We sell skateboards and accessories through sports shops. Our range lacks a longboard: a long, unpowered skateboard for cruising and short commutes on paved paths, pushed with one foot.

1. Volume is 50,000 a year of one model. It sells at a middle price, so cost matters, but it must outlast the cheap boards.
2. It carries a rider of 100 kg standing in the middle, over either end or with both feet along one edge. One and a half times that load must leave no crack or permanent bend.
3. The standing surface is nowhere more than 110 mm above the ground, so that pushing and braking with a dragged shoe stay easy.
4. With the rider standing in the middle, the deck there keeps at least 45 mm off the ground.
5. It steers by leaning alone, and the same in both directions of travel. At full lean it turns in a radius of 1.5 m or less.
6. No wheel may touch the deck at any lean.
7. There is room for feet 500 mm apart, centre to centre, clear of any fittings.
8. Overall it is at most 1,150 mm long and 300 mm wide, and weighs at most 4.2 kg.
9. It is used from -10 to 50 °C, in rain and grit. Shoes must hold on it when wet.
10. It takes common spares: trucks with a 41.3 x 63.5 mm four-hole pattern for No. 10 screws, and wheels on two 8 x 22 x 7 mm bearings, 10 mm apart.
11. The rider can set the steering stiffness and change worn parts with a common skate tool (3/8, 1/2 and 9/16 in sockets, 1/8 in hex key).

Our shop does woodworking, metal cutting, presswork, painting, printing and assembly. Regular suppliers cover castings, forgings, extrusions, plastics, rubber, heat treatment, plating and standard hardware.

## Design

**What the rider does to the board**

1. I take 100 kg as 1,000 N and work three cases.
   - In the middle, the deck bends most.
   - Over one end, one truck takes all 1,000 N.
   - Along one edge, each truck takes 500 N on its outer wheel. With wheel centres 105.5 mm out, that is 500 x 0.1055 = 53 Nm of tipping per truck.

**Getting the rider down**

2. The baseplates lie on top of the deck and reach down through slots. On 70 mm wheels the flange's underside is 90.4 mm above the ground. Under it lie a 1 mm pad and 0.6 mm of grip tape, so the wood's top is at 88.8 mm.
   - The same truck bolted under the deck gives 90.4 + 8 flange + 14.4 deck + 0.6 tape = 113.4 mm at the ends and 119.6 mm at the top of the camber. That fails the 110 mm limit.
   - A deck pressed with a step at each end would also sit low, but it bends thick plywood sharply just where the load enters. A slot is only routing.

3. The deck is cut back around the wheels. At the trucks its underside is 74.4 mm up and the wheel tops are at 70 mm. A full-width deck, 114 mm to the edge, would touch after about 2° of lean. The necks are therefore 97 mm wide, which leaves about 6 mm to the wheels at full lean.

**Turning in 1.5 m**

4. The axles are 867 mm apart and steer in opposite senses. A 1.5 m radius needs tan(steer) = 867 / (2 x 1,500) = 0.29. With a pivot line at angle A to the deck, tan(steer) = tan A x sin(lean).
   - At 30° this takes 30° of lean, and much more wood cut away for the wheels.
   - At 60° it takes under 10°, which is nervous at speed.
   - At 45° it takes 17°. I choose 45°.

5. The axle crosses the pivot line, so a level load does not try to steer the truck. The pivots lie toward the deck's ends and the kingpins point outward and down. Two identical trucks, turned end for end, make the board ride the same both ways.

6. Polyurethane bushings on both sides of the hanger's ring centre the steering. The kingpin nut squeezes them by 1.5 mm in all, and the rider turns it to set the stiffness. At 28.5° of swing, which is 21° of lean, both cup washers land on flats of the hanger. This gives a hard stop before a wheel reaches the deck.

**A deck that does not sag to the road**

7. The deck is nine 1.6 mm maple plies, 14.4 mm thick, with the third and seventh across. The seven lengthwise plies keep 87% of the solid section's stiffness. At the 213 mm waist I = 46,000 mm⁴, so with E = 12.6 GPa the sag is 1,000 x 867³ / (48 x 12,600 x 46,000) = 23 mm. Unloaded clearance is 80.6 mm, so 57 mm remains. Seven plies would sag at least 43 mm and leave about 40 mm, under the 45 mm asked.

8. Bending stress in the middle is 1,000 x 867 / 4 x 7.2 / 46,000 = 34 MPa, or 51 MPa at 1.5 times the load. Hard maple breaks at about 109 MPa by the handbook. About 6 mm of camber offsets part of the sag.

9. Each slot leaves 33.5 mm of wood on either side, or 28.3 mm at the inner screw holes, and has round ends, because those two strips carry all the bending at the neck.

**Trucks and wheels**

10. Baseplates and hangers are cast aluminium A356. The hanger is cast round its steel axle, which avoids drilling a hole 185 mm long for an 8.5 mm shaft. The stem flares from 12 to 17 mm into the yoke, since its bending grows toward the root. The baseplate's flange is 8 mm thick, because its ears carry the tipping of a rider on one edge. At 6 mm I estimate 175 MPa in them against a yield of 185, so 1.5 times the load would yield their corners locally. Bending stress falls with the square of the thickness, so 8 mm gives 175 x (6/8)² = 98 MPa. That leaves out the sinks for the two inner screws, where the ears are only 6.5 mm thick.

11. The wheels are 70 x 51 mm polyurethane rubber, cast round a hard core that holds the bearings. A 10 mm spacer stands between the inner rings and a 9.9 mm rib between the outer ones, so tightening the axle nut does not load the balls.

**How the pieces are made at 50,000 boards a year**

- Deck: veneers glued with waterproof epoxy over a cambered form, then drilled, routed, rounded, sealed and lacquered. One thickness throughout suits the form.
- Grip tape (PET film with grit) and pads (PP): cut on steel-rule dies, which want webs of about 3 mm or more.
- Baseplate and hanger: gravity die cast, heat treated, milled where feeders and gates come off, and powder coated. The baseplate is also drilled. Both need draft and fillets.
- Axle: 42CrMo4, headed, threads and knurl rolled, hardened, ground and coated.
- Pivot cups, bushings and wheel cores: injection-moulded polyurethane, open toward the pull.
- Wheels: liquid polyurethane cured round the core in a shut mould.
- Cup washers and speed rings: pressed steel. Spacers: turned from aluminium tube.
- Bought: 608-2RS bearings, kingpins, screws, plain washers and nylon-insert nuts. The nuts and screws fit the common tool.

**Order of assembly**

1. Lay the grip tape on the deck.
2. Push a pivot cup and press a kingpin into each baseplate.
3. Lay the pads, lower the baseplates through the slots with their pivots outward, and fit eight screws, washers and nuts.
4. Put a cup washer and the barrel bushing on each kingpin. Hook the hanger's ring over it, tilted, and swing the stem into its cup.
5. Add the cone bushing, the second washer and the nut, and set the preload.
6. Fit bearing, spacer and bearing into each wheel. Put speed ring, wheel, speed ring and nut on each axle end.

**Check against the brief**

1. Volume: the processes suit it; supplier capacity is to be confirmed. Price: not costed. Life: to be tested.
2. Load: in the middle the deck does not break by calculation (51 MPa against 109); that it keeps no permanent bend is to be tested. Over one end I estimate 58 MPa in the hanger against a yield of 140, to be tested. Along one edge I estimate 98 MPa where the baseplate's ears are 8 mm thick, a fifth under 185 / 1.5 = 123. At the inner screws' sinks it isn't shown: the same scaling would give 175 x (6/6.5)² = 149 MPa. The stress there has to be worked out before release, and the flange thickened or the sinks made shallower if it is over 123; then test at 1.5 times the load.
3. Height: met, 95.6 mm in the middle; the highest screw heads are at 101 mm.
4. Clearance under load: met by calculation, 57 mm.
5. Turning: met, 867 / (2 x sin 21°) = 1.21 m, and the same both ways.
6. Wheel clearance: met by geometry, about 6 mm at the stop. With the kingpin nut slackened, the bushings squeezed by the rider, or the stop forced, it is less and is to be tested.
7. Stance: met. Feet 500 mm apart stand on wood over 210 mm wide, about 100 mm short of the flanges.
8. Size: met, 1,016 x 262 mm against 1,150 x 300. Mass: met, about 3.8 kg against 4.2 by adding up the pieces; weigh the first boards.
9. Weather and wet grip: to be tested.
10. Spares: met for the hole pattern and the wheels' bearing spacing. A spare truck's body must also pass the 30 x 113 mm slot, and its wheel clearance must be checked. Whether common trucks do both is open: measure the usual makes before we release the deck, and reshape its slots or necks if they don't fit.
11. Tools: met for the stiffness, wheels, bearings and bushings. A pressed kingpin needs a hammer, but it is not a wearing part: the hanger's ring clears it even at full swing. For the pivot cups the target is missed: they are pressed in, and a worn one must be prised out. How loosely a cup can sit, so that the 1/8 key lifts it out and it still stays put while the hanger is fitted, has to be worked out by trial with moulded cups; the model that follows doesn't have this looser cup, and must have it before release.

**Trade-offs I accept, the last still open**

- The waist is 213 mm against 229 mm at the shoulders, so long shoes overhang more there.
- This is a cruiser, not a deck for jumps. First decks should be proved at 2,000 N.
- The mounting washers will bed into the maple, so the nuts need retightening after the first rides.
- A taller bushing on the road side keeps its own washer off the hanger; the other washer must then stop the steering alone. This stays open until a sum shows that its 1.5 mm sheet bears a rider on one edge without bending; if not, it needs thicker sheet.

design.py (build123d, millimetres) builds the pieces and their assembly, and ends with product, the parts list, where each made piece names the folder of its shop programs. Its other words: bodies: what moves as one, the first standing still; joins: how the copies of a body hold; joints: a tree, each at 0 in the pose drawn; holds_by: the pair that keeps a setting, or hand, or load; lifted: off the floor for this move; stops: copies that meet at the end of a range; rolls: how it runs on the floor; springs: their two ends; order: each copy with the way it comes from, and how far; show: about six seconds of the product at work; along: threaded on before the wire is fixed; carries: the load of its use; yearly: how many are made in a year; spec: the ratings, loads, sizes and flows of such a product.

FILE: design.py
"""Drop-through longboard with two reverse-kingpin trucks."""
from math import radians, tan

from build123d import *


# Deck: nine maple plies of 1.6, the third and seventh across, pressed with a camber between two level necks; origin level with the necks' top
DECK_L, DECK_T, DECK_EDGE = 1016, 14.4, 3
NECK_W, NECK_Y, NECK_R = 97, 365, 45  # cut back to clear the wheels by 6 at full lean
SHOULDER_W, SHOULDER_Y, SHOULDER_R = 231, 307, 35
WAIST_W, WAIST_R = 200, 5000
CAMBER_Y, CAMBER_SLOPE, CAMBER_R = 315, 1.5, 6000
SLOT_W, SLOT_L, SLOT_Y = 30, 113, 431
TRUCK_Y = 443
HOLES_X, HOLES_Y, HOLE_D = 41.3, 63.5, 5.2  # old-school truck pattern
GRIP_T = 0.6
PAD_T = 1

# Baseplate: origin under the flange, amid the four holes; the nose points to -y
DRAFT = 2
FLANGE_W, FLANGE_T, FLANGE_BACK, FLANGE_NOSE = 55, 8, 38.5, 57  # thick enough for the ears to carry a rider on one edge
BEVEL = [(-38, FLANGE_T), (-40, FLANGE_T - 0.8), (-45, FLANGE_T - 1), (-47, FLANGE_T - 1.8), (-58, FLANGE_T - 2.5)]  # side view of the nose, with its two creases
SINK_D, SINK_DEPTH = 10, 1.5  # the two inner screws sit low
NOTCH_W, NOTCH_Y, NOTCH_R = 22, 29, 4
POCKET_W = 19
POCKET = [(-28, FLANGE_T + 1.5), (-3, 1.5), (2, -12), (7.5, -12), (17, -1), (17.5, FLANGE_T + 1.5)]  # side view
BODY_W, BODY_NOSE, BODY_BACK, BOSS_R, CROTCH_R = 26, 42, 38, 12, 3  # the body's cheeks run on under the flange's two ears
PIVOT_ANGLE, RING_Y, RING_DROP = 45, 4, 42  # pivot axis

# Truck, from the middle of the hanger's ring: y up the pivot axis, z along the kingpin toward its nut
HANGER_W, HANGER_T, HANGER_EDGE, AXLE_OFFSET, HUB_D = 185, 18, 3, 19, 13
HANGER_LEVELS = {  # half outlines: back and front of the wing's tip, wing's middle, wing's root, yoke's corner, yoke's top
    -HANGER_T / 2: [(89.5, -25), (89.5, -14), (58, -10), (29, -3), (26, 6), (6, 20)],
    0: [(90, -28), (90, -10), (58, -7), (31, 0), (28, 8), (8, 22)],
    HANGER_T / 2: [(89.5, -26), (89.5, -13), (58, -12), (30, -10), (27, 3), (6, 21)]}
HANGER_RADII = (4, 4, 80, 4, 6, 6)
SWING = 28.5  # both cup washers land on flats of the hanger when the deck leans 21 degrees
RING_HOLE_W, RING_HOLE_L, RING_HOLE_Y = 16, 18, 1  # clears the kingpin at full swing, and lets the hanger tilt off it
BARREL_SEAT, CONE_SEAT, SEAT_PLAY, SEAT_FLARE = 3.5, 2.5, 0.5, 4  # the ring's two faces; each takes a standard 25 bushing
GATE_L, GATE_T, GATE_Y = 34, 10, -28.5  # flat where the gate is cut off
EYE_L, EYE_W, EYE_DEPTH = 48, 27, 4
DIMPLE_D, DIMPLE_X, DIMPLE_DEPTH = 6.5, 20, 8
STEM_D, STEM_TIP = 12, 38
ROOT_D, ROOT_Y, ROOT_ANGLE, ROOT_R = 17, 21, 30, 15  # the stem flares into the yoke
SOCKET_D, CUP_D, CUP_BORE, CUP_MOUTH, CUP_L = 16, 16.1, 12.4, 30, 8
BARB_D, BARB_L = 16.5, 2  # ring at the cup's mouth that keeps it in its socket
BUSHING_D, BUSHING_BORE, BUSHING_EDGE, BUSHING_FOOT, PRELOAD = 25, 9.7, 1.5, 4.5, 0.75  # polyurethane 90A
BARREL_TOP, BARREL_H = 24, 16.5
CONE_TOP, CONE_H = 20.5, 12  # the kingpin has room for one of up to 16.5
WASHER_T, WASHER_RIM, WASHER_BEND, WASHER_HOLE = 1.5, 1.6, 1.5, 9.8
KINGPIN_D, KINGPIN_L, KINGPIN_THREAD = 9.525, 63.5, 19  # truck kingpin 3/8-24 x 2-1/2; its thread ends short of the hanger's ring
KINGPIN_HEAD_D, KINGPIN_HEAD_H, KNURL_D, KNURL_L = 14.3, 4.5, 9.65, 8  # its knurled neck is drawn plain, at its mean size
KINGPIN_SEAT, KINGPIN_BORE, HEAD_SLOT_W = 35, 9.55, 15

# Axle and wheel
AXLE_L, AXLE_D, JOURNAL_D = 255, 8.5, 7.95  # journal for 608 bearings
AXLE_SHANK, AXLE_KNURL = 175, 80  # the shank is cast into the hanger; its rolled knurl is drawn plain
AXLE_THREAD_D, AXLE_THREAD_L, RUN_OUT, UNF24 = 7.94, 10, 1.7, 25.4 / 24  # 5/16-24
BEARING_BORE, BEARING_D, BEARING_W, INNER_RING_D = 8, 22, 7, 12.5  # 608-2RS
SPACER_D, SPACER_L, SPACER_BORE = 11, 10, 8.2
SPEED_RING_D, SPEED_RING_T = 12, 1
WHEEL_D, WHEEL_W, LIP_R = 70, 51, 3
DISH_RIM, DISH_MOUTH, DISH_FLOOR = 57, 49, 38
CORE_D = 27
SEAT_D = 21.6  # plain, elastic seats for 608 bearings, which are pushed in by hand
RIB_BORE, RIB_W = 19, 9.9  # under the spacer's length by less than the bearings' end play
FIN_BORE, FIN_T = 12, 1.2  # keeps the spacer in line for the axle
WEB_D, WEB_T, KEY_D, KEY_CIRCLE, KEYS = 44, 2.4, 4, 35, 8  # pierced web that keys the urethane

# Bought fasteners
SCREW_D, SCREW_L, SCREW_HEAD_D, SCREW_HEAD_H, SCREW_KEY, UNF32 = 4.83, 31.8, 9.2, 2.6, 3.2, 25.4 / 32  # 10-32 x 1-1/4
MOUNT_NUT, AXLE_NUT, KINGPIN_NUT = (SCREW_D, 9.5, 6), (AXLE_THREAD_D, 12.7, 6.4), (KINGPIN_D, 14.3, 7.1)  # thread, flats, height
MOUNT_WASHER_D, MOUNT_WASHER_BORE, MOUNT_WASHER_T = 10, 5.3, 1

PITCH_D = AXLE_THREAD_D - 0.65 * UNF24
CORE_W = SPACER_L + 2 * BEARING_W
WHEEL_X = HANGER_W / 2 + SPEED_RING_T + CORE_W / 2
BARREL_END = BARREL_SEAT + BARREL_H - PRELOAD
CONE_END = CONE_SEAT + CONE_H - PRELOAD
BOSS_FACE = BARREL_END + WASHER_T
UP = (Align.CENTER, Align.CENTER, Align.MIN)

# Frames: the ring in the baseplate, axle and pivot cup in the ring, the trucks on the deck
FLIP = Rot(180, 0, 0)
RING = Pos(0, -RING_Y, -RING_DROP) * Rot(180 - PIVOT_ANGLE, 0, 0)
AXLE = Pos(0, -AXLE_OFFSET, 0) * Rot(0, 90, 0)
CUP = Pos(0, CUP_MOUTH, 0) * Rot(-90, 0, 0)
MOUNTS = [Rot(0, 0, turn) * Pos(0, -TRUCK_Y, 0) for turn in (0, 180)]
HOLES = GridLocations(HOLES_X, HOLES_Y, 2, 2).locations
HEADS = [hole * Pos(0, 0, FLANGE_T - SINK_DEPTH * (hole.position.Y > 0)) for hole in HOLES]


def near(shapes, *points):
    """The vertex, edge or face nearest to each point."""
    return [shapes.sort_by_distance(point)[0] for point in points]


def mirrored(half):
    return half + [(-x, *rest) for x, *rest in reversed(half)]


def both_ends(half):
    return [(r, -z) for r, z in half] + half[::-1]


def deck_outline():
    with BuildSketch() as plan:
        Polygon(*mirrored([(NECK_W / 2, -NECK_Y), (SHOULDER_W / 2, -SHOULDER_Y), (WAIST_W / 2, 0),
                           (SHOULDER_W / 2, SHOULDER_Y), (NECK_W / 2, NECK_Y)]), align=None)
        SlotOverall(DECK_L, NECK_W, rotation=90)
        for y, radius in ((0, WAIST_R), (SHOULDER_Y, SHOULDER_R), (NECK_Y, NECK_R)):
            fillet([v for v in plan.vertices() if abs(abs(v.Y) - y) < 0.01], radius)
    return plan.sketch


def deck_slots():
    with BuildSketch() as slots:
        with GridLocations(0, 2 * SLOT_Y, 1, 2):
            SlotOverall(SLOT_L, SLOT_W, rotation=90)
    return slots.sketch


def camber_line(height=0):
    """The deck's side view, at that height over its top face."""
    with BuildLine() as line:
        FilletPolyline((-DECK_L, height), (-CAMBER_Y, height), (0, height + CAMBER_Y * tan(radians(CAMBER_SLOPE))),
                       (CAMBER_Y, height), (DECK_L, height), radius=CAMBER_R)
    return line.line


def cambered(bottom, top):
    """A wide layer that follows the camber."""
    lines = [camber_line(bottom), camber_line(top)]
    with BuildPart() as layer:
        with BuildSketch(Plane.YZ):
            with BuildLine():
                add(lines)
                for end in (-DECK_L, DECK_L):
                    Line((end, bottom), (end, top))
            make_face()
        extrude(amount=SHOULDER_W, both=True)
    return layer.part


def make_deck():
    layer, outline, slots = cambered(-DECK_T, 0), deck_outline(), deck_slots()
    with BuildPart() as deck:
        add(layer)
        extrude(outline, 3 * DECK_T, both=True, mode=Mode.INTERSECT)
        walls = [face for face in deck.faces() if abs(face.normal_at().Z) < 0.5]
        fillet([e for face in walls for e in face.edges() if abs((e % 0.5).Z) < 0.5], DECK_EDGE)
        extrude(slots, 3 * DECK_T, both=True, mode=Mode.SUBTRACT)
        with Locations(*[mount * hole for mount in MOUNTS for hole in HOLES]):
            Hole(HOLE_D / 2, 2 * DECK_T)
    return deck.part


def grip_outline():
    outline, slots = deck_outline(), deck_slots()
    with BuildSketch() as plan:
        add(outline)
        offset(amount=-DECK_EDGE)
        add(slots, mode=Mode.SUBTRACT)
        with GridLocations(0, 2 * TRUCK_Y, 1, 2), GridLocations(HOLES_X, HOLES_Y, 2, 2):
            Circle(HOLE_D / 2, mode=Mode.SUBTRACT)
    return plan.sketch


def make_grip_tape():
    layer, outline = cambered(0, GRIP_T), grip_outline()
    with BuildPart() as tape:
        add(layer)
        extrude(outline, DECK_T, both=True, mode=Mode.INTERSECT)
    return tape.part


def flange_outline():
    with BuildSketch() as plan:
        with Locations((0, FLANGE_W / 2 - FLANGE_NOSE)):
            Circle(FLANGE_W / 2)
            Rectangle(FLANGE_W, FLANGE_BACK + FLANGE_NOSE - FLANGE_W / 2, align=(Align.CENTER, Align.MIN))
        fillet(plan.vertices().group_by(Axis.Y)[-1], 3)
    return plan.sketch


def pad_outline():
    outline = flange_outline()
    with BuildSketch() as plan:
        add(outline)
        with Locations((0, TRUCK_Y - SLOT_Y)):
            SlotOverall(SLOT_L, SLOT_W, rotation=90, mode=Mode.SUBTRACT)
        fillet(near(plan.vertices(), (SLOT_W / 2, FLANGE_BACK), (-SLOT_W / 2, FLANGE_BACK)), 1)
        with Locations(HOLES):
            Circle(HOLE_D / 2, mode=Mode.SUBTRACT)
    return plan.sketch


def make_pad():
    outline = pad_outline()
    with BuildPart() as pad:
        extrude(outline, PAD_T)
    return pad.part


def ring_point(along, out):
    """A place of the truck's frame, as y and z of the baseplate."""
    return tuple((RING * Pos(0, along, out)).position)[1:]


def baseplate_body(stock):
    """Two bosses under the flange, with that stock on their faces: one square to the kingpin, one to the pivot."""
    slope, mouth, face = tan(radians(PIVOT_ANGLE)), CUP_MOUTH - stock, stock - BOSS_FACE
    kingpin_toe, crotch, pivot_toe = ring_point(-BOSS_R, face), ring_point(mouth, face), ring_point(mouth, BOSS_R)
    back = (NOTCH_Y - 1, kingpin_toe[1] + (NOTCH_Y - 1 - kingpin_toe[0]) / slope)
    nose = (1 - BODY_NOSE, pivot_toe[1] + (BODY_NOSE - 1 + pivot_toe[0]) * slope)
    with BuildPart() as body:
        with BuildSketch(Plane.YZ) as side:
            Polygon((-BODY_NOSE, 0), nose, pivot_toe, crotch, kingpin_toe, back, (BODY_BACK, 0), align=None)
            fillet(near(side.vertices(), nose), BOSS_R + 1)
            fillet(near(side.vertices(), crotch), CROTCH_R)
        extrude(amount=BODY_W, both=True)
        with BuildSketch(Plane.XZ):
            Trapezoid(BODY_W, RING_DROP, 90 - DRAFT, rotation=180, align=(Align.CENTER, Align.MIN))
        extrude(amount=FLANGE_NOSE, both=True, mode=Mode.INTERSECT)
        keels = [(x, *ring_point(*at)) for x in (-BOSS_R, BOSS_R) for at in ((-BOSS_R, -BOSS_FACE - 5), (CUP_MOUTH + 2, BOSS_R))]
        fillet(near(body.edges(), *keels), BOSS_R - 1)
    return body.part


def baseplate_pocket():
    with BuildPart() as pocket:
        with BuildSketch(Plane.YZ) as side:
            Polygon(*POCKET, (POCKET[-1][0], 2 * FLANGE_T), (POCKET[0][0], 2 * FLANGE_T), align=None)
            fillet(near(side.vertices(), *POCKET[2:-1]), 3)
            fillet(near(side.vertices(), POCKET[1]), 10)
        extrude(amount=POCKET_W, both=True)
        with BuildSketch(Plane.XZ.offset(-FLANGE_NOSE)):
            with Locations((0, 2 * FLANGE_T)):
                Trapezoid(POCKET_W, RING_DROP, 90 - DRAFT, rotation=180, align=(Align.CENTER, Align.MIN))
        extrude(amount=2 * FLANGE_NOSE, mode=Mode.INTERSECT)
        fillet(near(pocket.edges(), (POCKET_W, *POCKET[2]), (-POCKET_W, *POCKET[2])), 1.5)
    return pocket.part


def head_slot():
    """The room for the kingpin's head, open toward the deck's middle."""
    with BuildPart() as slot:
        with BuildSketch(Plane(RING * Pos(0, HEAD_SLOT_W / 2, -KINGPIN_SEAT))):
            SlotOverall(2 * HEAD_SLOT_W, HEAD_SLOT_W, rotation=90, align=(Align.MAX, Align.CENTER))
        extrude(amount=-KINGPIN_SEAT, taper=-3)
    return slot.part


def baseplate_casting(stock=0):
    outline, body, hollows = flange_outline(), baseplate_body(stock), [baseplate_pocket(), head_slot()]
    with BuildPart() as plate:
        extrude(outline, FLANGE_T, taper=DRAFT)
        with BuildSketch(Plane.YZ) as side:
            Polygon((FLANGE_NOSE, FLANGE_T), *BEVEL, (BEVEL[-1][0], 0), (FLANGE_NOSE, 0), align=None)
            fillet(near(side.vertices(), *BEVEL[:-1]), 2)
        extrude(amount=FLANGE_W, both=True, mode=Mode.INTERSECT)
        fillet(near(plate.edges(), (FLANGE_W / 2, 0, FLANGE_T)), 1)
        add(body)
        fillet(near(plate.edges(), (BODY_W / 2, 0, 0)), 1.5)
        with BuildSketch():
            with Locations((0, NOTCH_Y)):
                RectangleRounded(NOTCH_W, FLANGE_BACK, NOTCH_R, align=(Align.CENTER, Align.MIN))
        extrude(amount=FLANGE_T, taper=-DRAFT, mode=Mode.SUBTRACT)
        add(hollows, mode=Mode.SUBTRACT)
        with BuildSketch(Plane.XY.offset(FLANGE_T - SINK_DEPTH)):
            with Locations([hole for hole in HOLES if hole.position.Y > 0]):
                Circle(SINK_D / 2)
        extrude(amount=SINK_DEPTH, taper=-2 * DRAFT, mode=Mode.SUBTRACT)
    return plate.part


def pivot_socket(d):
    """The drilled seat of the pivot cup, which is also the cup's outside."""
    with BuildPart() as socket:
        with BuildSketch(Plane.XZ):
            Polygon((0, 0), (d / 2, 0), (d / 2, CUP_L), (0, CUP_L + d / 2 / tan(radians(59))), align=None)
        revolve()
    return socket.part


def make_baseplate():
    casting, socket = baseplate_casting(), pivot_socket(SOCKET_D)
    with BuildPart() as plate:
        add(casting)
        add(RING * CUP * socket, mode=Mode.SUBTRACT)
        with Locations(RING):
            Hole(KINGPIN_BORE / 2, KINGPIN_SEAT + 1)
        with Locations(HOLES):
            Hole(HOLE_D / 2, 2 * FLANGE_T)
    return plate.part


def make_pivot_cup():
    socket = pivot_socket(CUP_D)
    with BuildPart() as cup:
        add(socket)
        fillet(cup.edges().filter_by(GeomType.CIRCLE).sort_by(Axis.Z)[-1], 3)
        Cone(BARB_D / 2, CUP_D / 2, BARB_L, align=UP)
        centre = STEM_TIP - CUP_MOUTH - CUP_BORE / 2
        Cylinder(CUP_BORE / 2, centre, align=UP, mode=Mode.SUBTRACT)
        Cone((CUP_BORE + BARB_D - SOCKET_D) / 2, CUP_BORE / 2, BARB_L, align=UP, mode=Mode.SUBTRACT)
        with Locations((0, 0, centre)):
            Sphere(CUP_BORE / 2, mode=Mode.SUBTRACT)
    return cup.part


def bushing_seat(level):
    with BuildPart() as seat:
        with BuildSketch(Plane.XY.offset(level)):
            Circle((BUSHING_D + SEAT_PLAY) / 2)
        extrude(amount=HANGER_T / 2, taper=-5)
        fillet(seat.edges().group_by(Axis.Z)[0], BUSHING_EDGE)
    return seat.part


def hanger_eye():
    """The hollow round the cone, with a dimple at each end; the cone's seat is sunk into its floor."""
    with BuildPart() as hollow:
        with BuildSketch(Plane.XY.offset(HANGER_T / 2 - EYE_DEPTH)) as eye:
            with BuildLine():
                for bulge in (EYE_W / 2, -EYE_W / 2):
                    SagittaArc((-EYE_L / 2, 0), (EYE_L / 2, 0), bulge)
            make_face()
            fillet(eye.vertices(), 3)
        extrude(amount=EYE_DEPTH + 1, taper=-10)
        fillet(hollow.edges().group_by(Axis.Z)[0], BUSHING_EDGE)
        with BuildSketch(Plane.XY.offset(HANGER_T / 2)):
            with GridLocations(2 * DIMPLE_X, 0, 2, 1):
                Circle(DIMPLE_D / 2)
        extrude(amount=-DIMPLE_DEPTH, taper=8)
        fillet(hollow.edges().group_by(Axis.Z)[0], 1)
    return hollow.part


def make_hanger():
    axle, recesses = AXLE * make_axle(), [hanger_eye(), bushing_seat(CONE_SEAT), FLIP * bushing_seat(BARREL_SEAT)]
    with BuildPart() as hanger:
        for z, half in HANGER_LEVELS.items():
            with BuildSketch(Plane.XY.offset(z)) as plan:
                Polygon(*mirrored(half), align=None)
                for corner, radius in zip(half, HANGER_RADII):
                    fillet(near(plan.vertices(), *mirrored([corner])), radius)
        loft(ruled=True)
        fillet(hanger.edges().group_by(Axis.Z)[0] + hanger.edges().group_by(Axis.Z)[-1], HANGER_EDGE)
        with Locations(AXLE):
            Cylinder(HUB_D / 2, HANGER_W)
        with BuildSketch() as stem:
            ball, neck = STEM_TIP - STEM_D / 2, (STEM_D / 2, ROOT_Y + (ROOT_D - STEM_D) / 2 / tan(radians(ROOT_ANGLE)))
            Polygon((0, BUSHING_D / 2), (ROOT_D / 2, BUSHING_D / 2), (ROOT_D / 2, ROOT_Y), neck, (STEM_D / 2, ball), (0, ball), align=None)
            fillet(near(stem.vertices(), neck), ROOT_R)
            with Locations((0, ball)):
                Circle(STEM_D / 2)
            split(bisect_by=Plane.YZ)
        revolve(axis=Axis.Y)
        with BuildSketch(Plane.XZ.offset(-GATE_Y)):
            SlotOverall(GATE_L, GATE_T)
        extrude(amount=-3, taper=-20)
        add(recesses, mode=Mode.SUBTRACT)
        with Locations((0, 0, -HANGER_T / 2)):
            Cone(BUSHING_D / 2 + SEAT_FLARE, BUSHING_D / 2, SEAT_FLARE, align=UP, mode=Mode.SUBTRACT)
        with BuildSketch():
            with Locations((0, RING_HOLE_Y)):
                SlotOverall(RING_HOLE_L, RING_HOLE_W, rotation=90)
        extrude(amount=BARREL_SEAT, both=True, taper=-2 * DRAFT, mode=Mode.SUBTRACT)
        add(axle, mode=Mode.SUBTRACT)
    return hanger.part


def make_axle():
    tip, thread = AXLE_L / 2, AXLE_L / 2 - AXLE_THREAD_L
    end = [(AXLE_D / 2, AXLE_SHANK / 2), (JOURNAL_D / 2, AXLE_SHANK / 2 + 0.5), (JOURNAL_D / 2, thread - RUN_OUT), (PITCH_D / 2, thread - RUN_OUT + 0.5),
           (PITCH_D / 2, thread), (AXLE_THREAD_D / 2, thread), (AXLE_THREAD_D / 2, tip - 0.7), (AXLE_THREAD_D / 2 - 0.7, tip), (0, tip)]
    with BuildPart() as axle:
        with BuildSketch(Plane.XZ):
            Polygon(*both_ends(end[::-1]), align=None)
        revolve()
    return axle.part


def make_bushing(top_d, height):
    """Stands on its seat in the hanger, at its free height."""
    with BuildPart() as bushing:
        with BuildSketch(Plane.XZ) as section:
            Polygon((BUSHING_BORE / 2, 0), (BUSHING_D / 2, 0), (BUSHING_D / 2, BUSHING_FOOT), (top_d / 2, height), (BUSHING_BORE / 2, height), align=None)
            fillet(near(section.vertices(), (BUSHING_D / 2, 0), (top_d / 2, height)), BUSHING_EDGE)
        revolve()
    return bushing.part


def make_barrel_bushing():
    return make_bushing(BARREL_TOP, BARREL_H)


def make_cone_bushing():
    return make_bushing(CONE_TOP, CONE_H)


def washer_form(floor_d, reach):
    """The drawn sheet out to that radius: a flat floor, and a rim at 45 degrees round the bushing's end."""
    with BuildPart() as form:
        with BuildSketch(Plane.XZ) as section:
            inner, outer = (floor_d / 2, WASHER_T), (floor_d / 2 + WASHER_T * tan(radians(22.5)), 0)
            Polygon((0, 0), outer, (reach, reach - outer[0]), (reach, WASHER_T + reach - inner[0]), inner, (0, WASHER_T), align=None)
            fillet(near(section.vertices(), inner), WASHER_BEND)
            fillet(near(section.vertices(), outer), WASHER_BEND + WASHER_T)
        revolve()
    return form.part


def make_cup_washer(floor_d):
    form = washer_form(floor_d, floor_d / 2 + WASHER_RIM)
    with BuildPart() as washer:
        add(form)
        Hole(WASHER_HOLE / 2)
    return washer.part


def make_wheel_core():
    half = [(FIN_BORE / 2, FIN_T / 2), (RIB_BORE / 2, FIN_T / 2), (RIB_BORE / 2 + 0.1, RIB_W / 2), (SEAT_D / 2, RIB_W / 2), (SEAT_D / 2, CORE_W / 2 - 0.5),
            (SEAT_D / 2 + 0.5, CORE_W / 2), (CORE_D / 2 - 0.2, CORE_W / 2), (CORE_D / 2, WEB_T / 2), (WEB_D / 2, WEB_T / 2)]
    with BuildPart() as core:
        with BuildSketch(Plane.XZ) as section:
            Polygon(*both_ends(half), align=None)
            fillet(near(section.vertices(), *both_ends([half[1], half[-2]])), 0.6)
        revolve()
        with PolarLocations(KEY_CIRCLE / 2, KEYS):
            Hole(KEY_D / 2)
    return core.part

def make_wheel():
    core = make_wheel_core()
    half = [(0, CORE_W / 2), (DISH_FLOOR / 2, CORE_W / 2), (DISH_MOUTH / 2, WHEEL_W / 2 - 2), (DISH_RIM / 2, WHEEL_W / 2 - 0.8),
            (DISH_RIM / 2 + 0.5, WHEEL_W / 2), (WHEEL_D / 2, WHEEL_W / 2)]
    with BuildPart() as wheel:
        with BuildSketch(Plane.XZ) as section:
            Polygon(*both_ends(half), align=None)
            for corner, radius in ((half[1], 4), (half[2], 2), (half[-1], LIP_R)):
                fillet(near(section.vertices(), *both_ends([corner])), radius)
        revolve()
        Hole(CORE_D / 2 - 1)
        add(core, mode=Mode.SUBTRACT)
    return wheel.part


def make_ring(outside, bore, height):
    with BuildPart() as ring:
        Cylinder(outside / 2, height, align=UP)
        Hole(bore / 2)
    return ring.part

def make_outer_ring():
    with BuildPart() as ring:
        Cylinder(BEARING_D / 2, BEARING_W, align=UP)
        Hole(INNER_RING_D / 2 + 0.1)
        with Locations((0, 0, 0), (0, 0, BEARING_W)):
            Cylinder(RIB_BORE / 2, 0.6, mode=Mode.SUBTRACT)
    return ring.part


def make_lock_nut(thread, flats, height):
    with BuildPart() as nut:
        with BuildSketch():
            RegularPolygon(flats / 2, 6, major_radius=False, rotation=30)
        extrude(amount=0.7 * height)
        Cylinder(0.48 * flats, height, align=UP)
        fillet(nut.edges().sort_by(Axis.Z)[-1], 0.15 * height)
        Hole(thread / 2)
    return nut.part


def make_kingpin():
    with BuildPart() as bolt:
        Cylinder(KINGPIN_D / 2, KINGPIN_L, align=UP)
        chamfer(bolt.edges().sort_by(Axis.Z)[-1], 0.8)
        Cylinder(KNURL_D / 2, KNURL_L, align=UP)
        with BuildSketch():
            Circle(KINGPIN_HEAD_D / 2)
        extrude(amount=-KINGPIN_HEAD_H)
        fillet(bolt.edges().sort_by(Axis.Z)[0], 2)
    return bolt.part


def make_screw():
    with BuildPart() as screw:
        with BuildSketch(Plane.XZ):
            with BuildLine():
                Polyline((2, SCREW_HEAD_H), (0, SCREW_HEAD_H), (0, -SCREW_L), (SCREW_D / 2, -SCREW_L), (SCREW_D / 2, 0),
                         (SCREW_HEAD_D / 2, 0), (SCREW_HEAD_D / 2, 0.5))
                RadiusArc((SCREW_HEAD_D / 2, 0.5), (2, SCREW_HEAD_H), -5)
            make_face()
        revolve()
        with BuildSketch(Plane.XY.offset(SCREW_HEAD_H)):
            RegularPolygon(SCREW_KEY / 2, 6, major_radius=False)
        extrude(amount=-2, mode=Mode.SUBTRACT)
    return screw.part


# Places in the product
DECK = Pos(0, 0, WHEEL_D / 2 - GRIP_T - PAD_T - (RING * AXLE).position.Z)
PLATES = [DECK * mount * Pos(0, 0, GRIP_T + PAD_T) for mount in MOUNTS]
RINGS = [plate * RING for plate in PLATES]
BOLTS = [plate * hole for plate in PLATES for hole in HOLES]
WHEELS = [ring * AXLE * side * Pos(0, 0, WHEEL_X) for ring in RINGS for side in (Pos(), FLIP)]
SIDES = [wheel * side for wheel in WHEELS for side in (FLIP, Pos())]
CLAMPED = PAD_T + GRIP_T + DECK_T

if __name__ == "__main__":
    pad, baseplate, cup, hanger, axle = make_pad(), make_baseplate(), make_pivot_cup(), make_hanger(), make_axle()
    barrel, cone, kingpin, screw = make_barrel_bushing(), make_cone_bushing(), make_kingpin(), make_screw()
    barrel_washer, cone_washer = make_cup_washer(BARREL_TOP), make_cup_washer(CONE_TOP)
    wheel, core, outer_ring = make_wheel(), make_wheel_core(), make_outer_ring()
    inner_ring, spacer = make_ring(INNER_RING_D, BEARING_BORE, BEARING_W), make_ring(SPACER_D, SPACER_BORE, SPACER_L)
    speed_ring, washer = make_ring(SPEED_RING_D, SPACER_BORE, SPEED_RING_T), make_ring(MOUNT_WASHER_D, MOUNT_WASHER_BORE, MOUNT_WASHER_T)
    mount_nut, axle_nut, kingpin_nut = (make_lock_nut(*size) for size in (MOUNT_NUT, AXLE_NUT, KINGPIN_NUT))
    assembly = Compound(children=[
        DECK * make_deck(),  # Deck
        DECK * make_grip_tape(),  # Grip tape
        *[at * Pos(0, 0, -PAD_T) * pad for at in PLATES],  # Pad
        *[at * baseplate for at in PLATES],  # Baseplate
        *[at * head * screw for at in PLATES for head in HEADS],  # Mounting screw
        *[at * FLIP * Pos(0, 0, CLAMPED) * washer for at in BOLTS],  # Mounting washer
        *[at * FLIP * Pos(0, 0, CLAMPED + MOUNT_WASHER_T) * mount_nut for at in BOLTS],  # Mounting nut
        *[at * CUP * cup for at in RINGS],  # Pivot cup
        *[at * Pos(0, 0, -KINGPIN_SEAT) * kingpin for at in RINGS],  # Kingpin
        *[at * Pos(0, 0, -BOSS_FACE) * barrel_washer for at in RINGS],  # Barrel washer
        *[at * FLIP * Pos(0, 0, BARREL_SEAT - PRELOAD) * barrel for at in RINGS],  # Barrel bushing
        *[at * hanger for at in RINGS],  # Hanger
        *[at * AXLE * axle for at in RINGS],  # Axle
        *[at * Pos(0, 0, CONE_SEAT - PRELOAD) * cone for at in RINGS],  # Cone bushing
        *[at * Pos(0, 0, CONE_END + WASHER_T) * FLIP * cone_washer for at in RINGS],  # Cone washer
        *[at * Pos(0, 0, CONE_END + WASHER_T) * kingpin_nut for at in RINGS],  # Kingpin nut
        *[at * wheel for at in WHEELS],  # Wheel
        *[at * core for at in WHEELS],  # Wheel core
        *[at * Pos(0, 0, -SPACER_L / 2) * spacer for at in WHEELS],  # Spacer
        *[at * Pos(0, 0, SPACER_L / 2) * outer_ring for at in SIDES],  # Bearing outer ring
        *[at * Pos(0, 0, SPACER_L / 2) * inner_ring for at in SIDES],  # Bearing inner ring
        *[at * Pos(0, 0, CORE_W / 2) * speed_ring for at in SIDES],  # Speed ring
        *[at * Pos(0, 0, CORE_W / 2 + SPEED_RING_T) * axle_nut for at in WHEELS],  # Axle nut
    ])


def made(folder, material, finish):
    return {"folder": folder, "material": material, "finish": finish}


def thread(male, d, pitch, start, end):
    return {"male": male, "d": d, "pitch": pitch, "from": [0, 0, start], "to": [0, 0, end]}


def fastener(name, *sizes):
    return {"bought": f"{name}, black zinc plated", "material": "steel", "finish": "blackened steel", "threads": [thread(*sizes)]}


def copies(name, *numbers):
    return [f"{name}-{n}" for n in numbers]


def way(place, x=0, y=0, z=0):
    """A direction of that frame, in the product."""
    return list((place * Pos(x, y, z)).position - place.position)


def put(name, numbers, direction, travel):
    return {"put": copies(name, *numbers), "from": direction, "travel": travel}


def truck_steps(n):
    plate, ring, bolts = PLATES[n - 1], RINGS[n - 1], range(4 * n - 3, 4 * n + 1)
    up, down, road, board = way(plate, z=1), way(plate, z=-1), way(ring, z=1), way(ring, z=-1)
    swung = {"at": list((ring * Pos(0, STEM_TIP - 4, BOSS_R - 1)).position), "axis": way(ring, x=-1), "angle": 55}  # ring over the kingpin first, then stem into the cup
    return [
        put("Pad", [n], up, 10),
        {"group": f"base {n}", "steps": [{"put": [f"Baseplate-{n}"]}, put("Pivot cup", [n], way(ring, y=-1), 60), put("Kingpin", [n], board, 85)]},
        {"put": [f"@base {n}"], "from": up, "travel": 75},
        put("Mounting screw", bolts, up, 35), put("Mounting washer", bolts, down, 15), put("Mounting nut", bolts, down, 15),
        put("Barrel washer", [n], road, 55), put("Barrel bushing", [n], road, 55),
        {"group": f"hanger {n}", "steps": [{"put": [f"Axle-{n}"]}, put("Hanger", [n], road, 30)]},
        {"put": [f"@hanger {n}"], "turn": swung, "from": road, "travel": 40},
        put("Cone bushing", [n], road, 35), put("Cone washer", [n], road, 25), put("Kingpin nut", [n], road, 20)]


def wheel_steps(n):
    out, inward = way(WHEELS[n - 1], z=1), way(WHEELS[n - 1], z=-1)
    inner, outer = ([f"Bearing outer ring-{k}", f"Bearing inner ring-{k}"] for k in (2 * n - 1, 2 * n))
    return [
        put("Speed ring", [2 * n - 1], out, 40),
        {"group": f"wheel {n}", "steps": [{"put": [f"Wheel core-{n}"]}, put("Wheel", [n], out, 50), {"put": inner, "from": inward, "travel": 25},
                                          put("Spacer", [n], out, 35), {"put": outer, "from": out, "travel": 25}]},
        {"put": [f"@wheel {n}"], "from": out, "travel": 55},
        put("Speed ring", [2 * n], out, 20), put("Axle nut", [n], out, 20)]


BEARING = "ball bearing 608-2RS, 8 x 22 x 7, greased, rubber seals on both sides"
TRUCKS = {1: "front", 2: "rear"}
CORNERS = {1: "front left", 2: "front right", 3: "rear right", 4: "rear left"}

product = {
    "name": "Drop-through longboard",
    "yearly": 50000,
    "pieces": {
        "Deck": made("deck", "plywood", "maple"),  # exterior grade: hard-maple veneers, seven of nine lengthwise, bonded with waterproof epoxy and sealed all over
        "Grip tape": made("grip_tape", "PET", "#38383a rubber"),  # self-adhesive oriented polyester film with 80 grit
        "Pad": made("pad", "PP", "black plastic"),
        "Baseplate": made("baseplate", "aluminium A356", "black paint"),  # treated to T6 as part of the casting step
        "Hanger": made("hanger", "aluminium A356", "black paint"),  # aged to T5 as part of the casting step, at a heat that the axle's temper and coat bear
        "Axle": {**made("axle", "alloy steel 42CrMo4", "blackened steel"),
                 "threads": [thread(True, AXLE_THREAD_D, UNF24, s * AXLE_L / 2, s * (AXLE_L / 2 - AXLE_THREAD_L)) for s in (1, -1)]},
        "Pivot cup": made("pivot_cup", "TPU", "black plastic"),
        "Barrel bushing": made("barrel_bushing", "TPU", "black plastic"),
        "Cone bushing": made("cone_bushing", "TPU", "black plastic"),
        "Barrel washer": made("barrel_washer", "steel DC01", "blackened steel"),
        "Cone washer": made("cone_washer", "steel DC01", "blackened steel"),
        "Wheel": made("wheel", "rubber", "#9c9c9c plastic"),
        "Wheel core": made("wheel_core", "TPU", "black plastic"),  # a hard grade, 60 Shore D, to which the tread bonds
        "Spacer": made("spacer", "aluminium 6061-T6", "aluminium"),
        "Speed ring": made("speed_ring", "steel C45", "zinc steel"),
        "Bearing outer ring": {"bought": BEARING, "material": "steel", "finish": "blackened steel"},
        "Bearing inner ring": {"bought": BEARING, "material": "steel", "finish": "steel"},
        "Mounting washer": {"bought": "ISO7089 M5"},
        "Mounting screw": fastener("button head socket screw 10-32 x 1-1/4", True, SCREW_D, UNF32, 0, -SCREW_L),
        "Mounting nut": fastener("nylon-insert lock nut 10-32", False, SCREW_D, UNF32, 0, MOUNT_NUT[2]),
        "Kingpin": fastener("knurled truck kingpin 3/8-24 x 2-1/2, 3/4 threaded, grade 8", True, KINGPIN_D, UNF24, KINGPIN_L, KINGPIN_L - KINGPIN_THREAD),
        "Kingpin nut": fastener("thin nylon-insert lock nut 3/8-24", False, KINGPIN_D, UNF24, 0, KINGPIN_NUT[2]),
        "Axle nut": fastener("thin nylon-insert lock nut 5/16-24", False, AXLE_THREAD_D, UNF24, 0, AXLE_NUT[2]),
    },
    "bodies": {
        "deck": ["Deck-1"],
        **{f"{end} hanger": [f"Hanger-{n}", f"Axle-{n}", *copies("Spacer", 2 * n - 1, 2 * n), *copies("Axle nut", 2 * n - 1, 2 * n),
                             *copies("Speed ring", *range(4 * n - 3, 4 * n + 1)), *copies("Bearing inner ring", *range(4 * n - 3, 4 * n + 1))]
           for n, end in TRUCKS.items()},
        **{f"{corner} wheel": [f"Wheel-{n}", f"Wheel core-{n}", *copies("Bearing outer ring", 2 * n - 1, 2 * n)] for n, corner in CORNERS.items()},
    },
    "joins": [["Grip tape-1", "Deck-1", "glue"],
              *[[f"Hanger-{n}", f"Axle-{n}", "overmould"] for n in TRUCKS],  # the aluminium is cast round the knurled axle
              *[[f"{name}-{n}", f"Baseplate-{n}", "press"] for n in TRUCKS for name in ("Pivot cup", "Kingpin")],
              *[[f"Wheel-{n}", f"Wheel core-{n}", "overmould"] for n in CORNERS],
              *[[ring, f"Wheel core-{n}", "press"] for n in CORNERS for ring in copies("Bearing outer ring", 2 * n - 1, 2 * n)]],
    "joints": [
        *[{"name": f"{end} steer", "type": "hinge", "on": "deck", "moves": f"{end} hanger", "at": list(RINGS[n - 1].position),
           "axis": way(RINGS[n - 1], y=1), "range": [-SWING, SWING], "lifted": True, "holds_by": [f"Barrel bushing-{n}", f"Hanger-{n}"]} for n, end in TRUCKS.items()],
        *[{"name": f"{corner} wheel", "type": "hinge", "on": f"{corner.split()[0]} hanger", "moves": f"{corner} wheel",
           "at": list(WHEELS[n - 1].position), "axis": [1, 0, 0]} for n, corner in CORNERS.items()]],
    "stops": [{"joint": f"{end} steer", "at": at, "between": [f"Hanger-{n}", f"Barrel washer-{n}"]} for n, end in TRUCKS.items() for at in (-SWING, SWING)],
    "springs": [{"copy": f"{shape} bushing-{n}", "from": ["deck", list((RINGS[n - 1] * Pos(0, 0, end_z)).position)],
                 "to": [f"{end} hanger", list((RINGS[n - 1] * Pos(0, 0, seat_z)).position)]}
                for n, end in TRUCKS.items() for shape, end_z, seat_z in (("Barrel", -BARREL_END, -BARREL_SEAT), ("Cone", CONE_END, CONE_SEAT))],
    "rolls": {"along": [0, -1, 0], "wheels": [[f"{corner} wheel", f"Wheel-{n}"] for n, corner in CORNERS.items()]},
    "carries": [{"on": ["Deck-1"], "newtons": 1000}],  # a rider of 100 kg, who stands on the grip tape
    "spec": {"size": [DECK_L, 2 * WHEEL_X + WHEEL_W, None], "grams": 3800, "use": "vehicle, outdoor", "celsius": [-10, 50]},
    # Hanger and wheel are cast round axle and core, not slid on
    "order": [{"put": ["Deck-1"]}, put("Grip tape", [1], [0, 0, 1], 20),
              *[step for n in TRUCKS for step in truck_steps(n)], *[step for n in CORNERS for step in wheel_steps(n)]],
    "show": [{"move": {"roll": 400}, "seconds": 2},
             {"move": {"front steer": 22, "rear steer": -22}, "seconds": 1},
             {"move": {"front steer": -22, "rear steer": 22}, "seconds": 2},
             {"move": {"front steer": 0, "rear steer": 0}, "seconds": 1}],
}
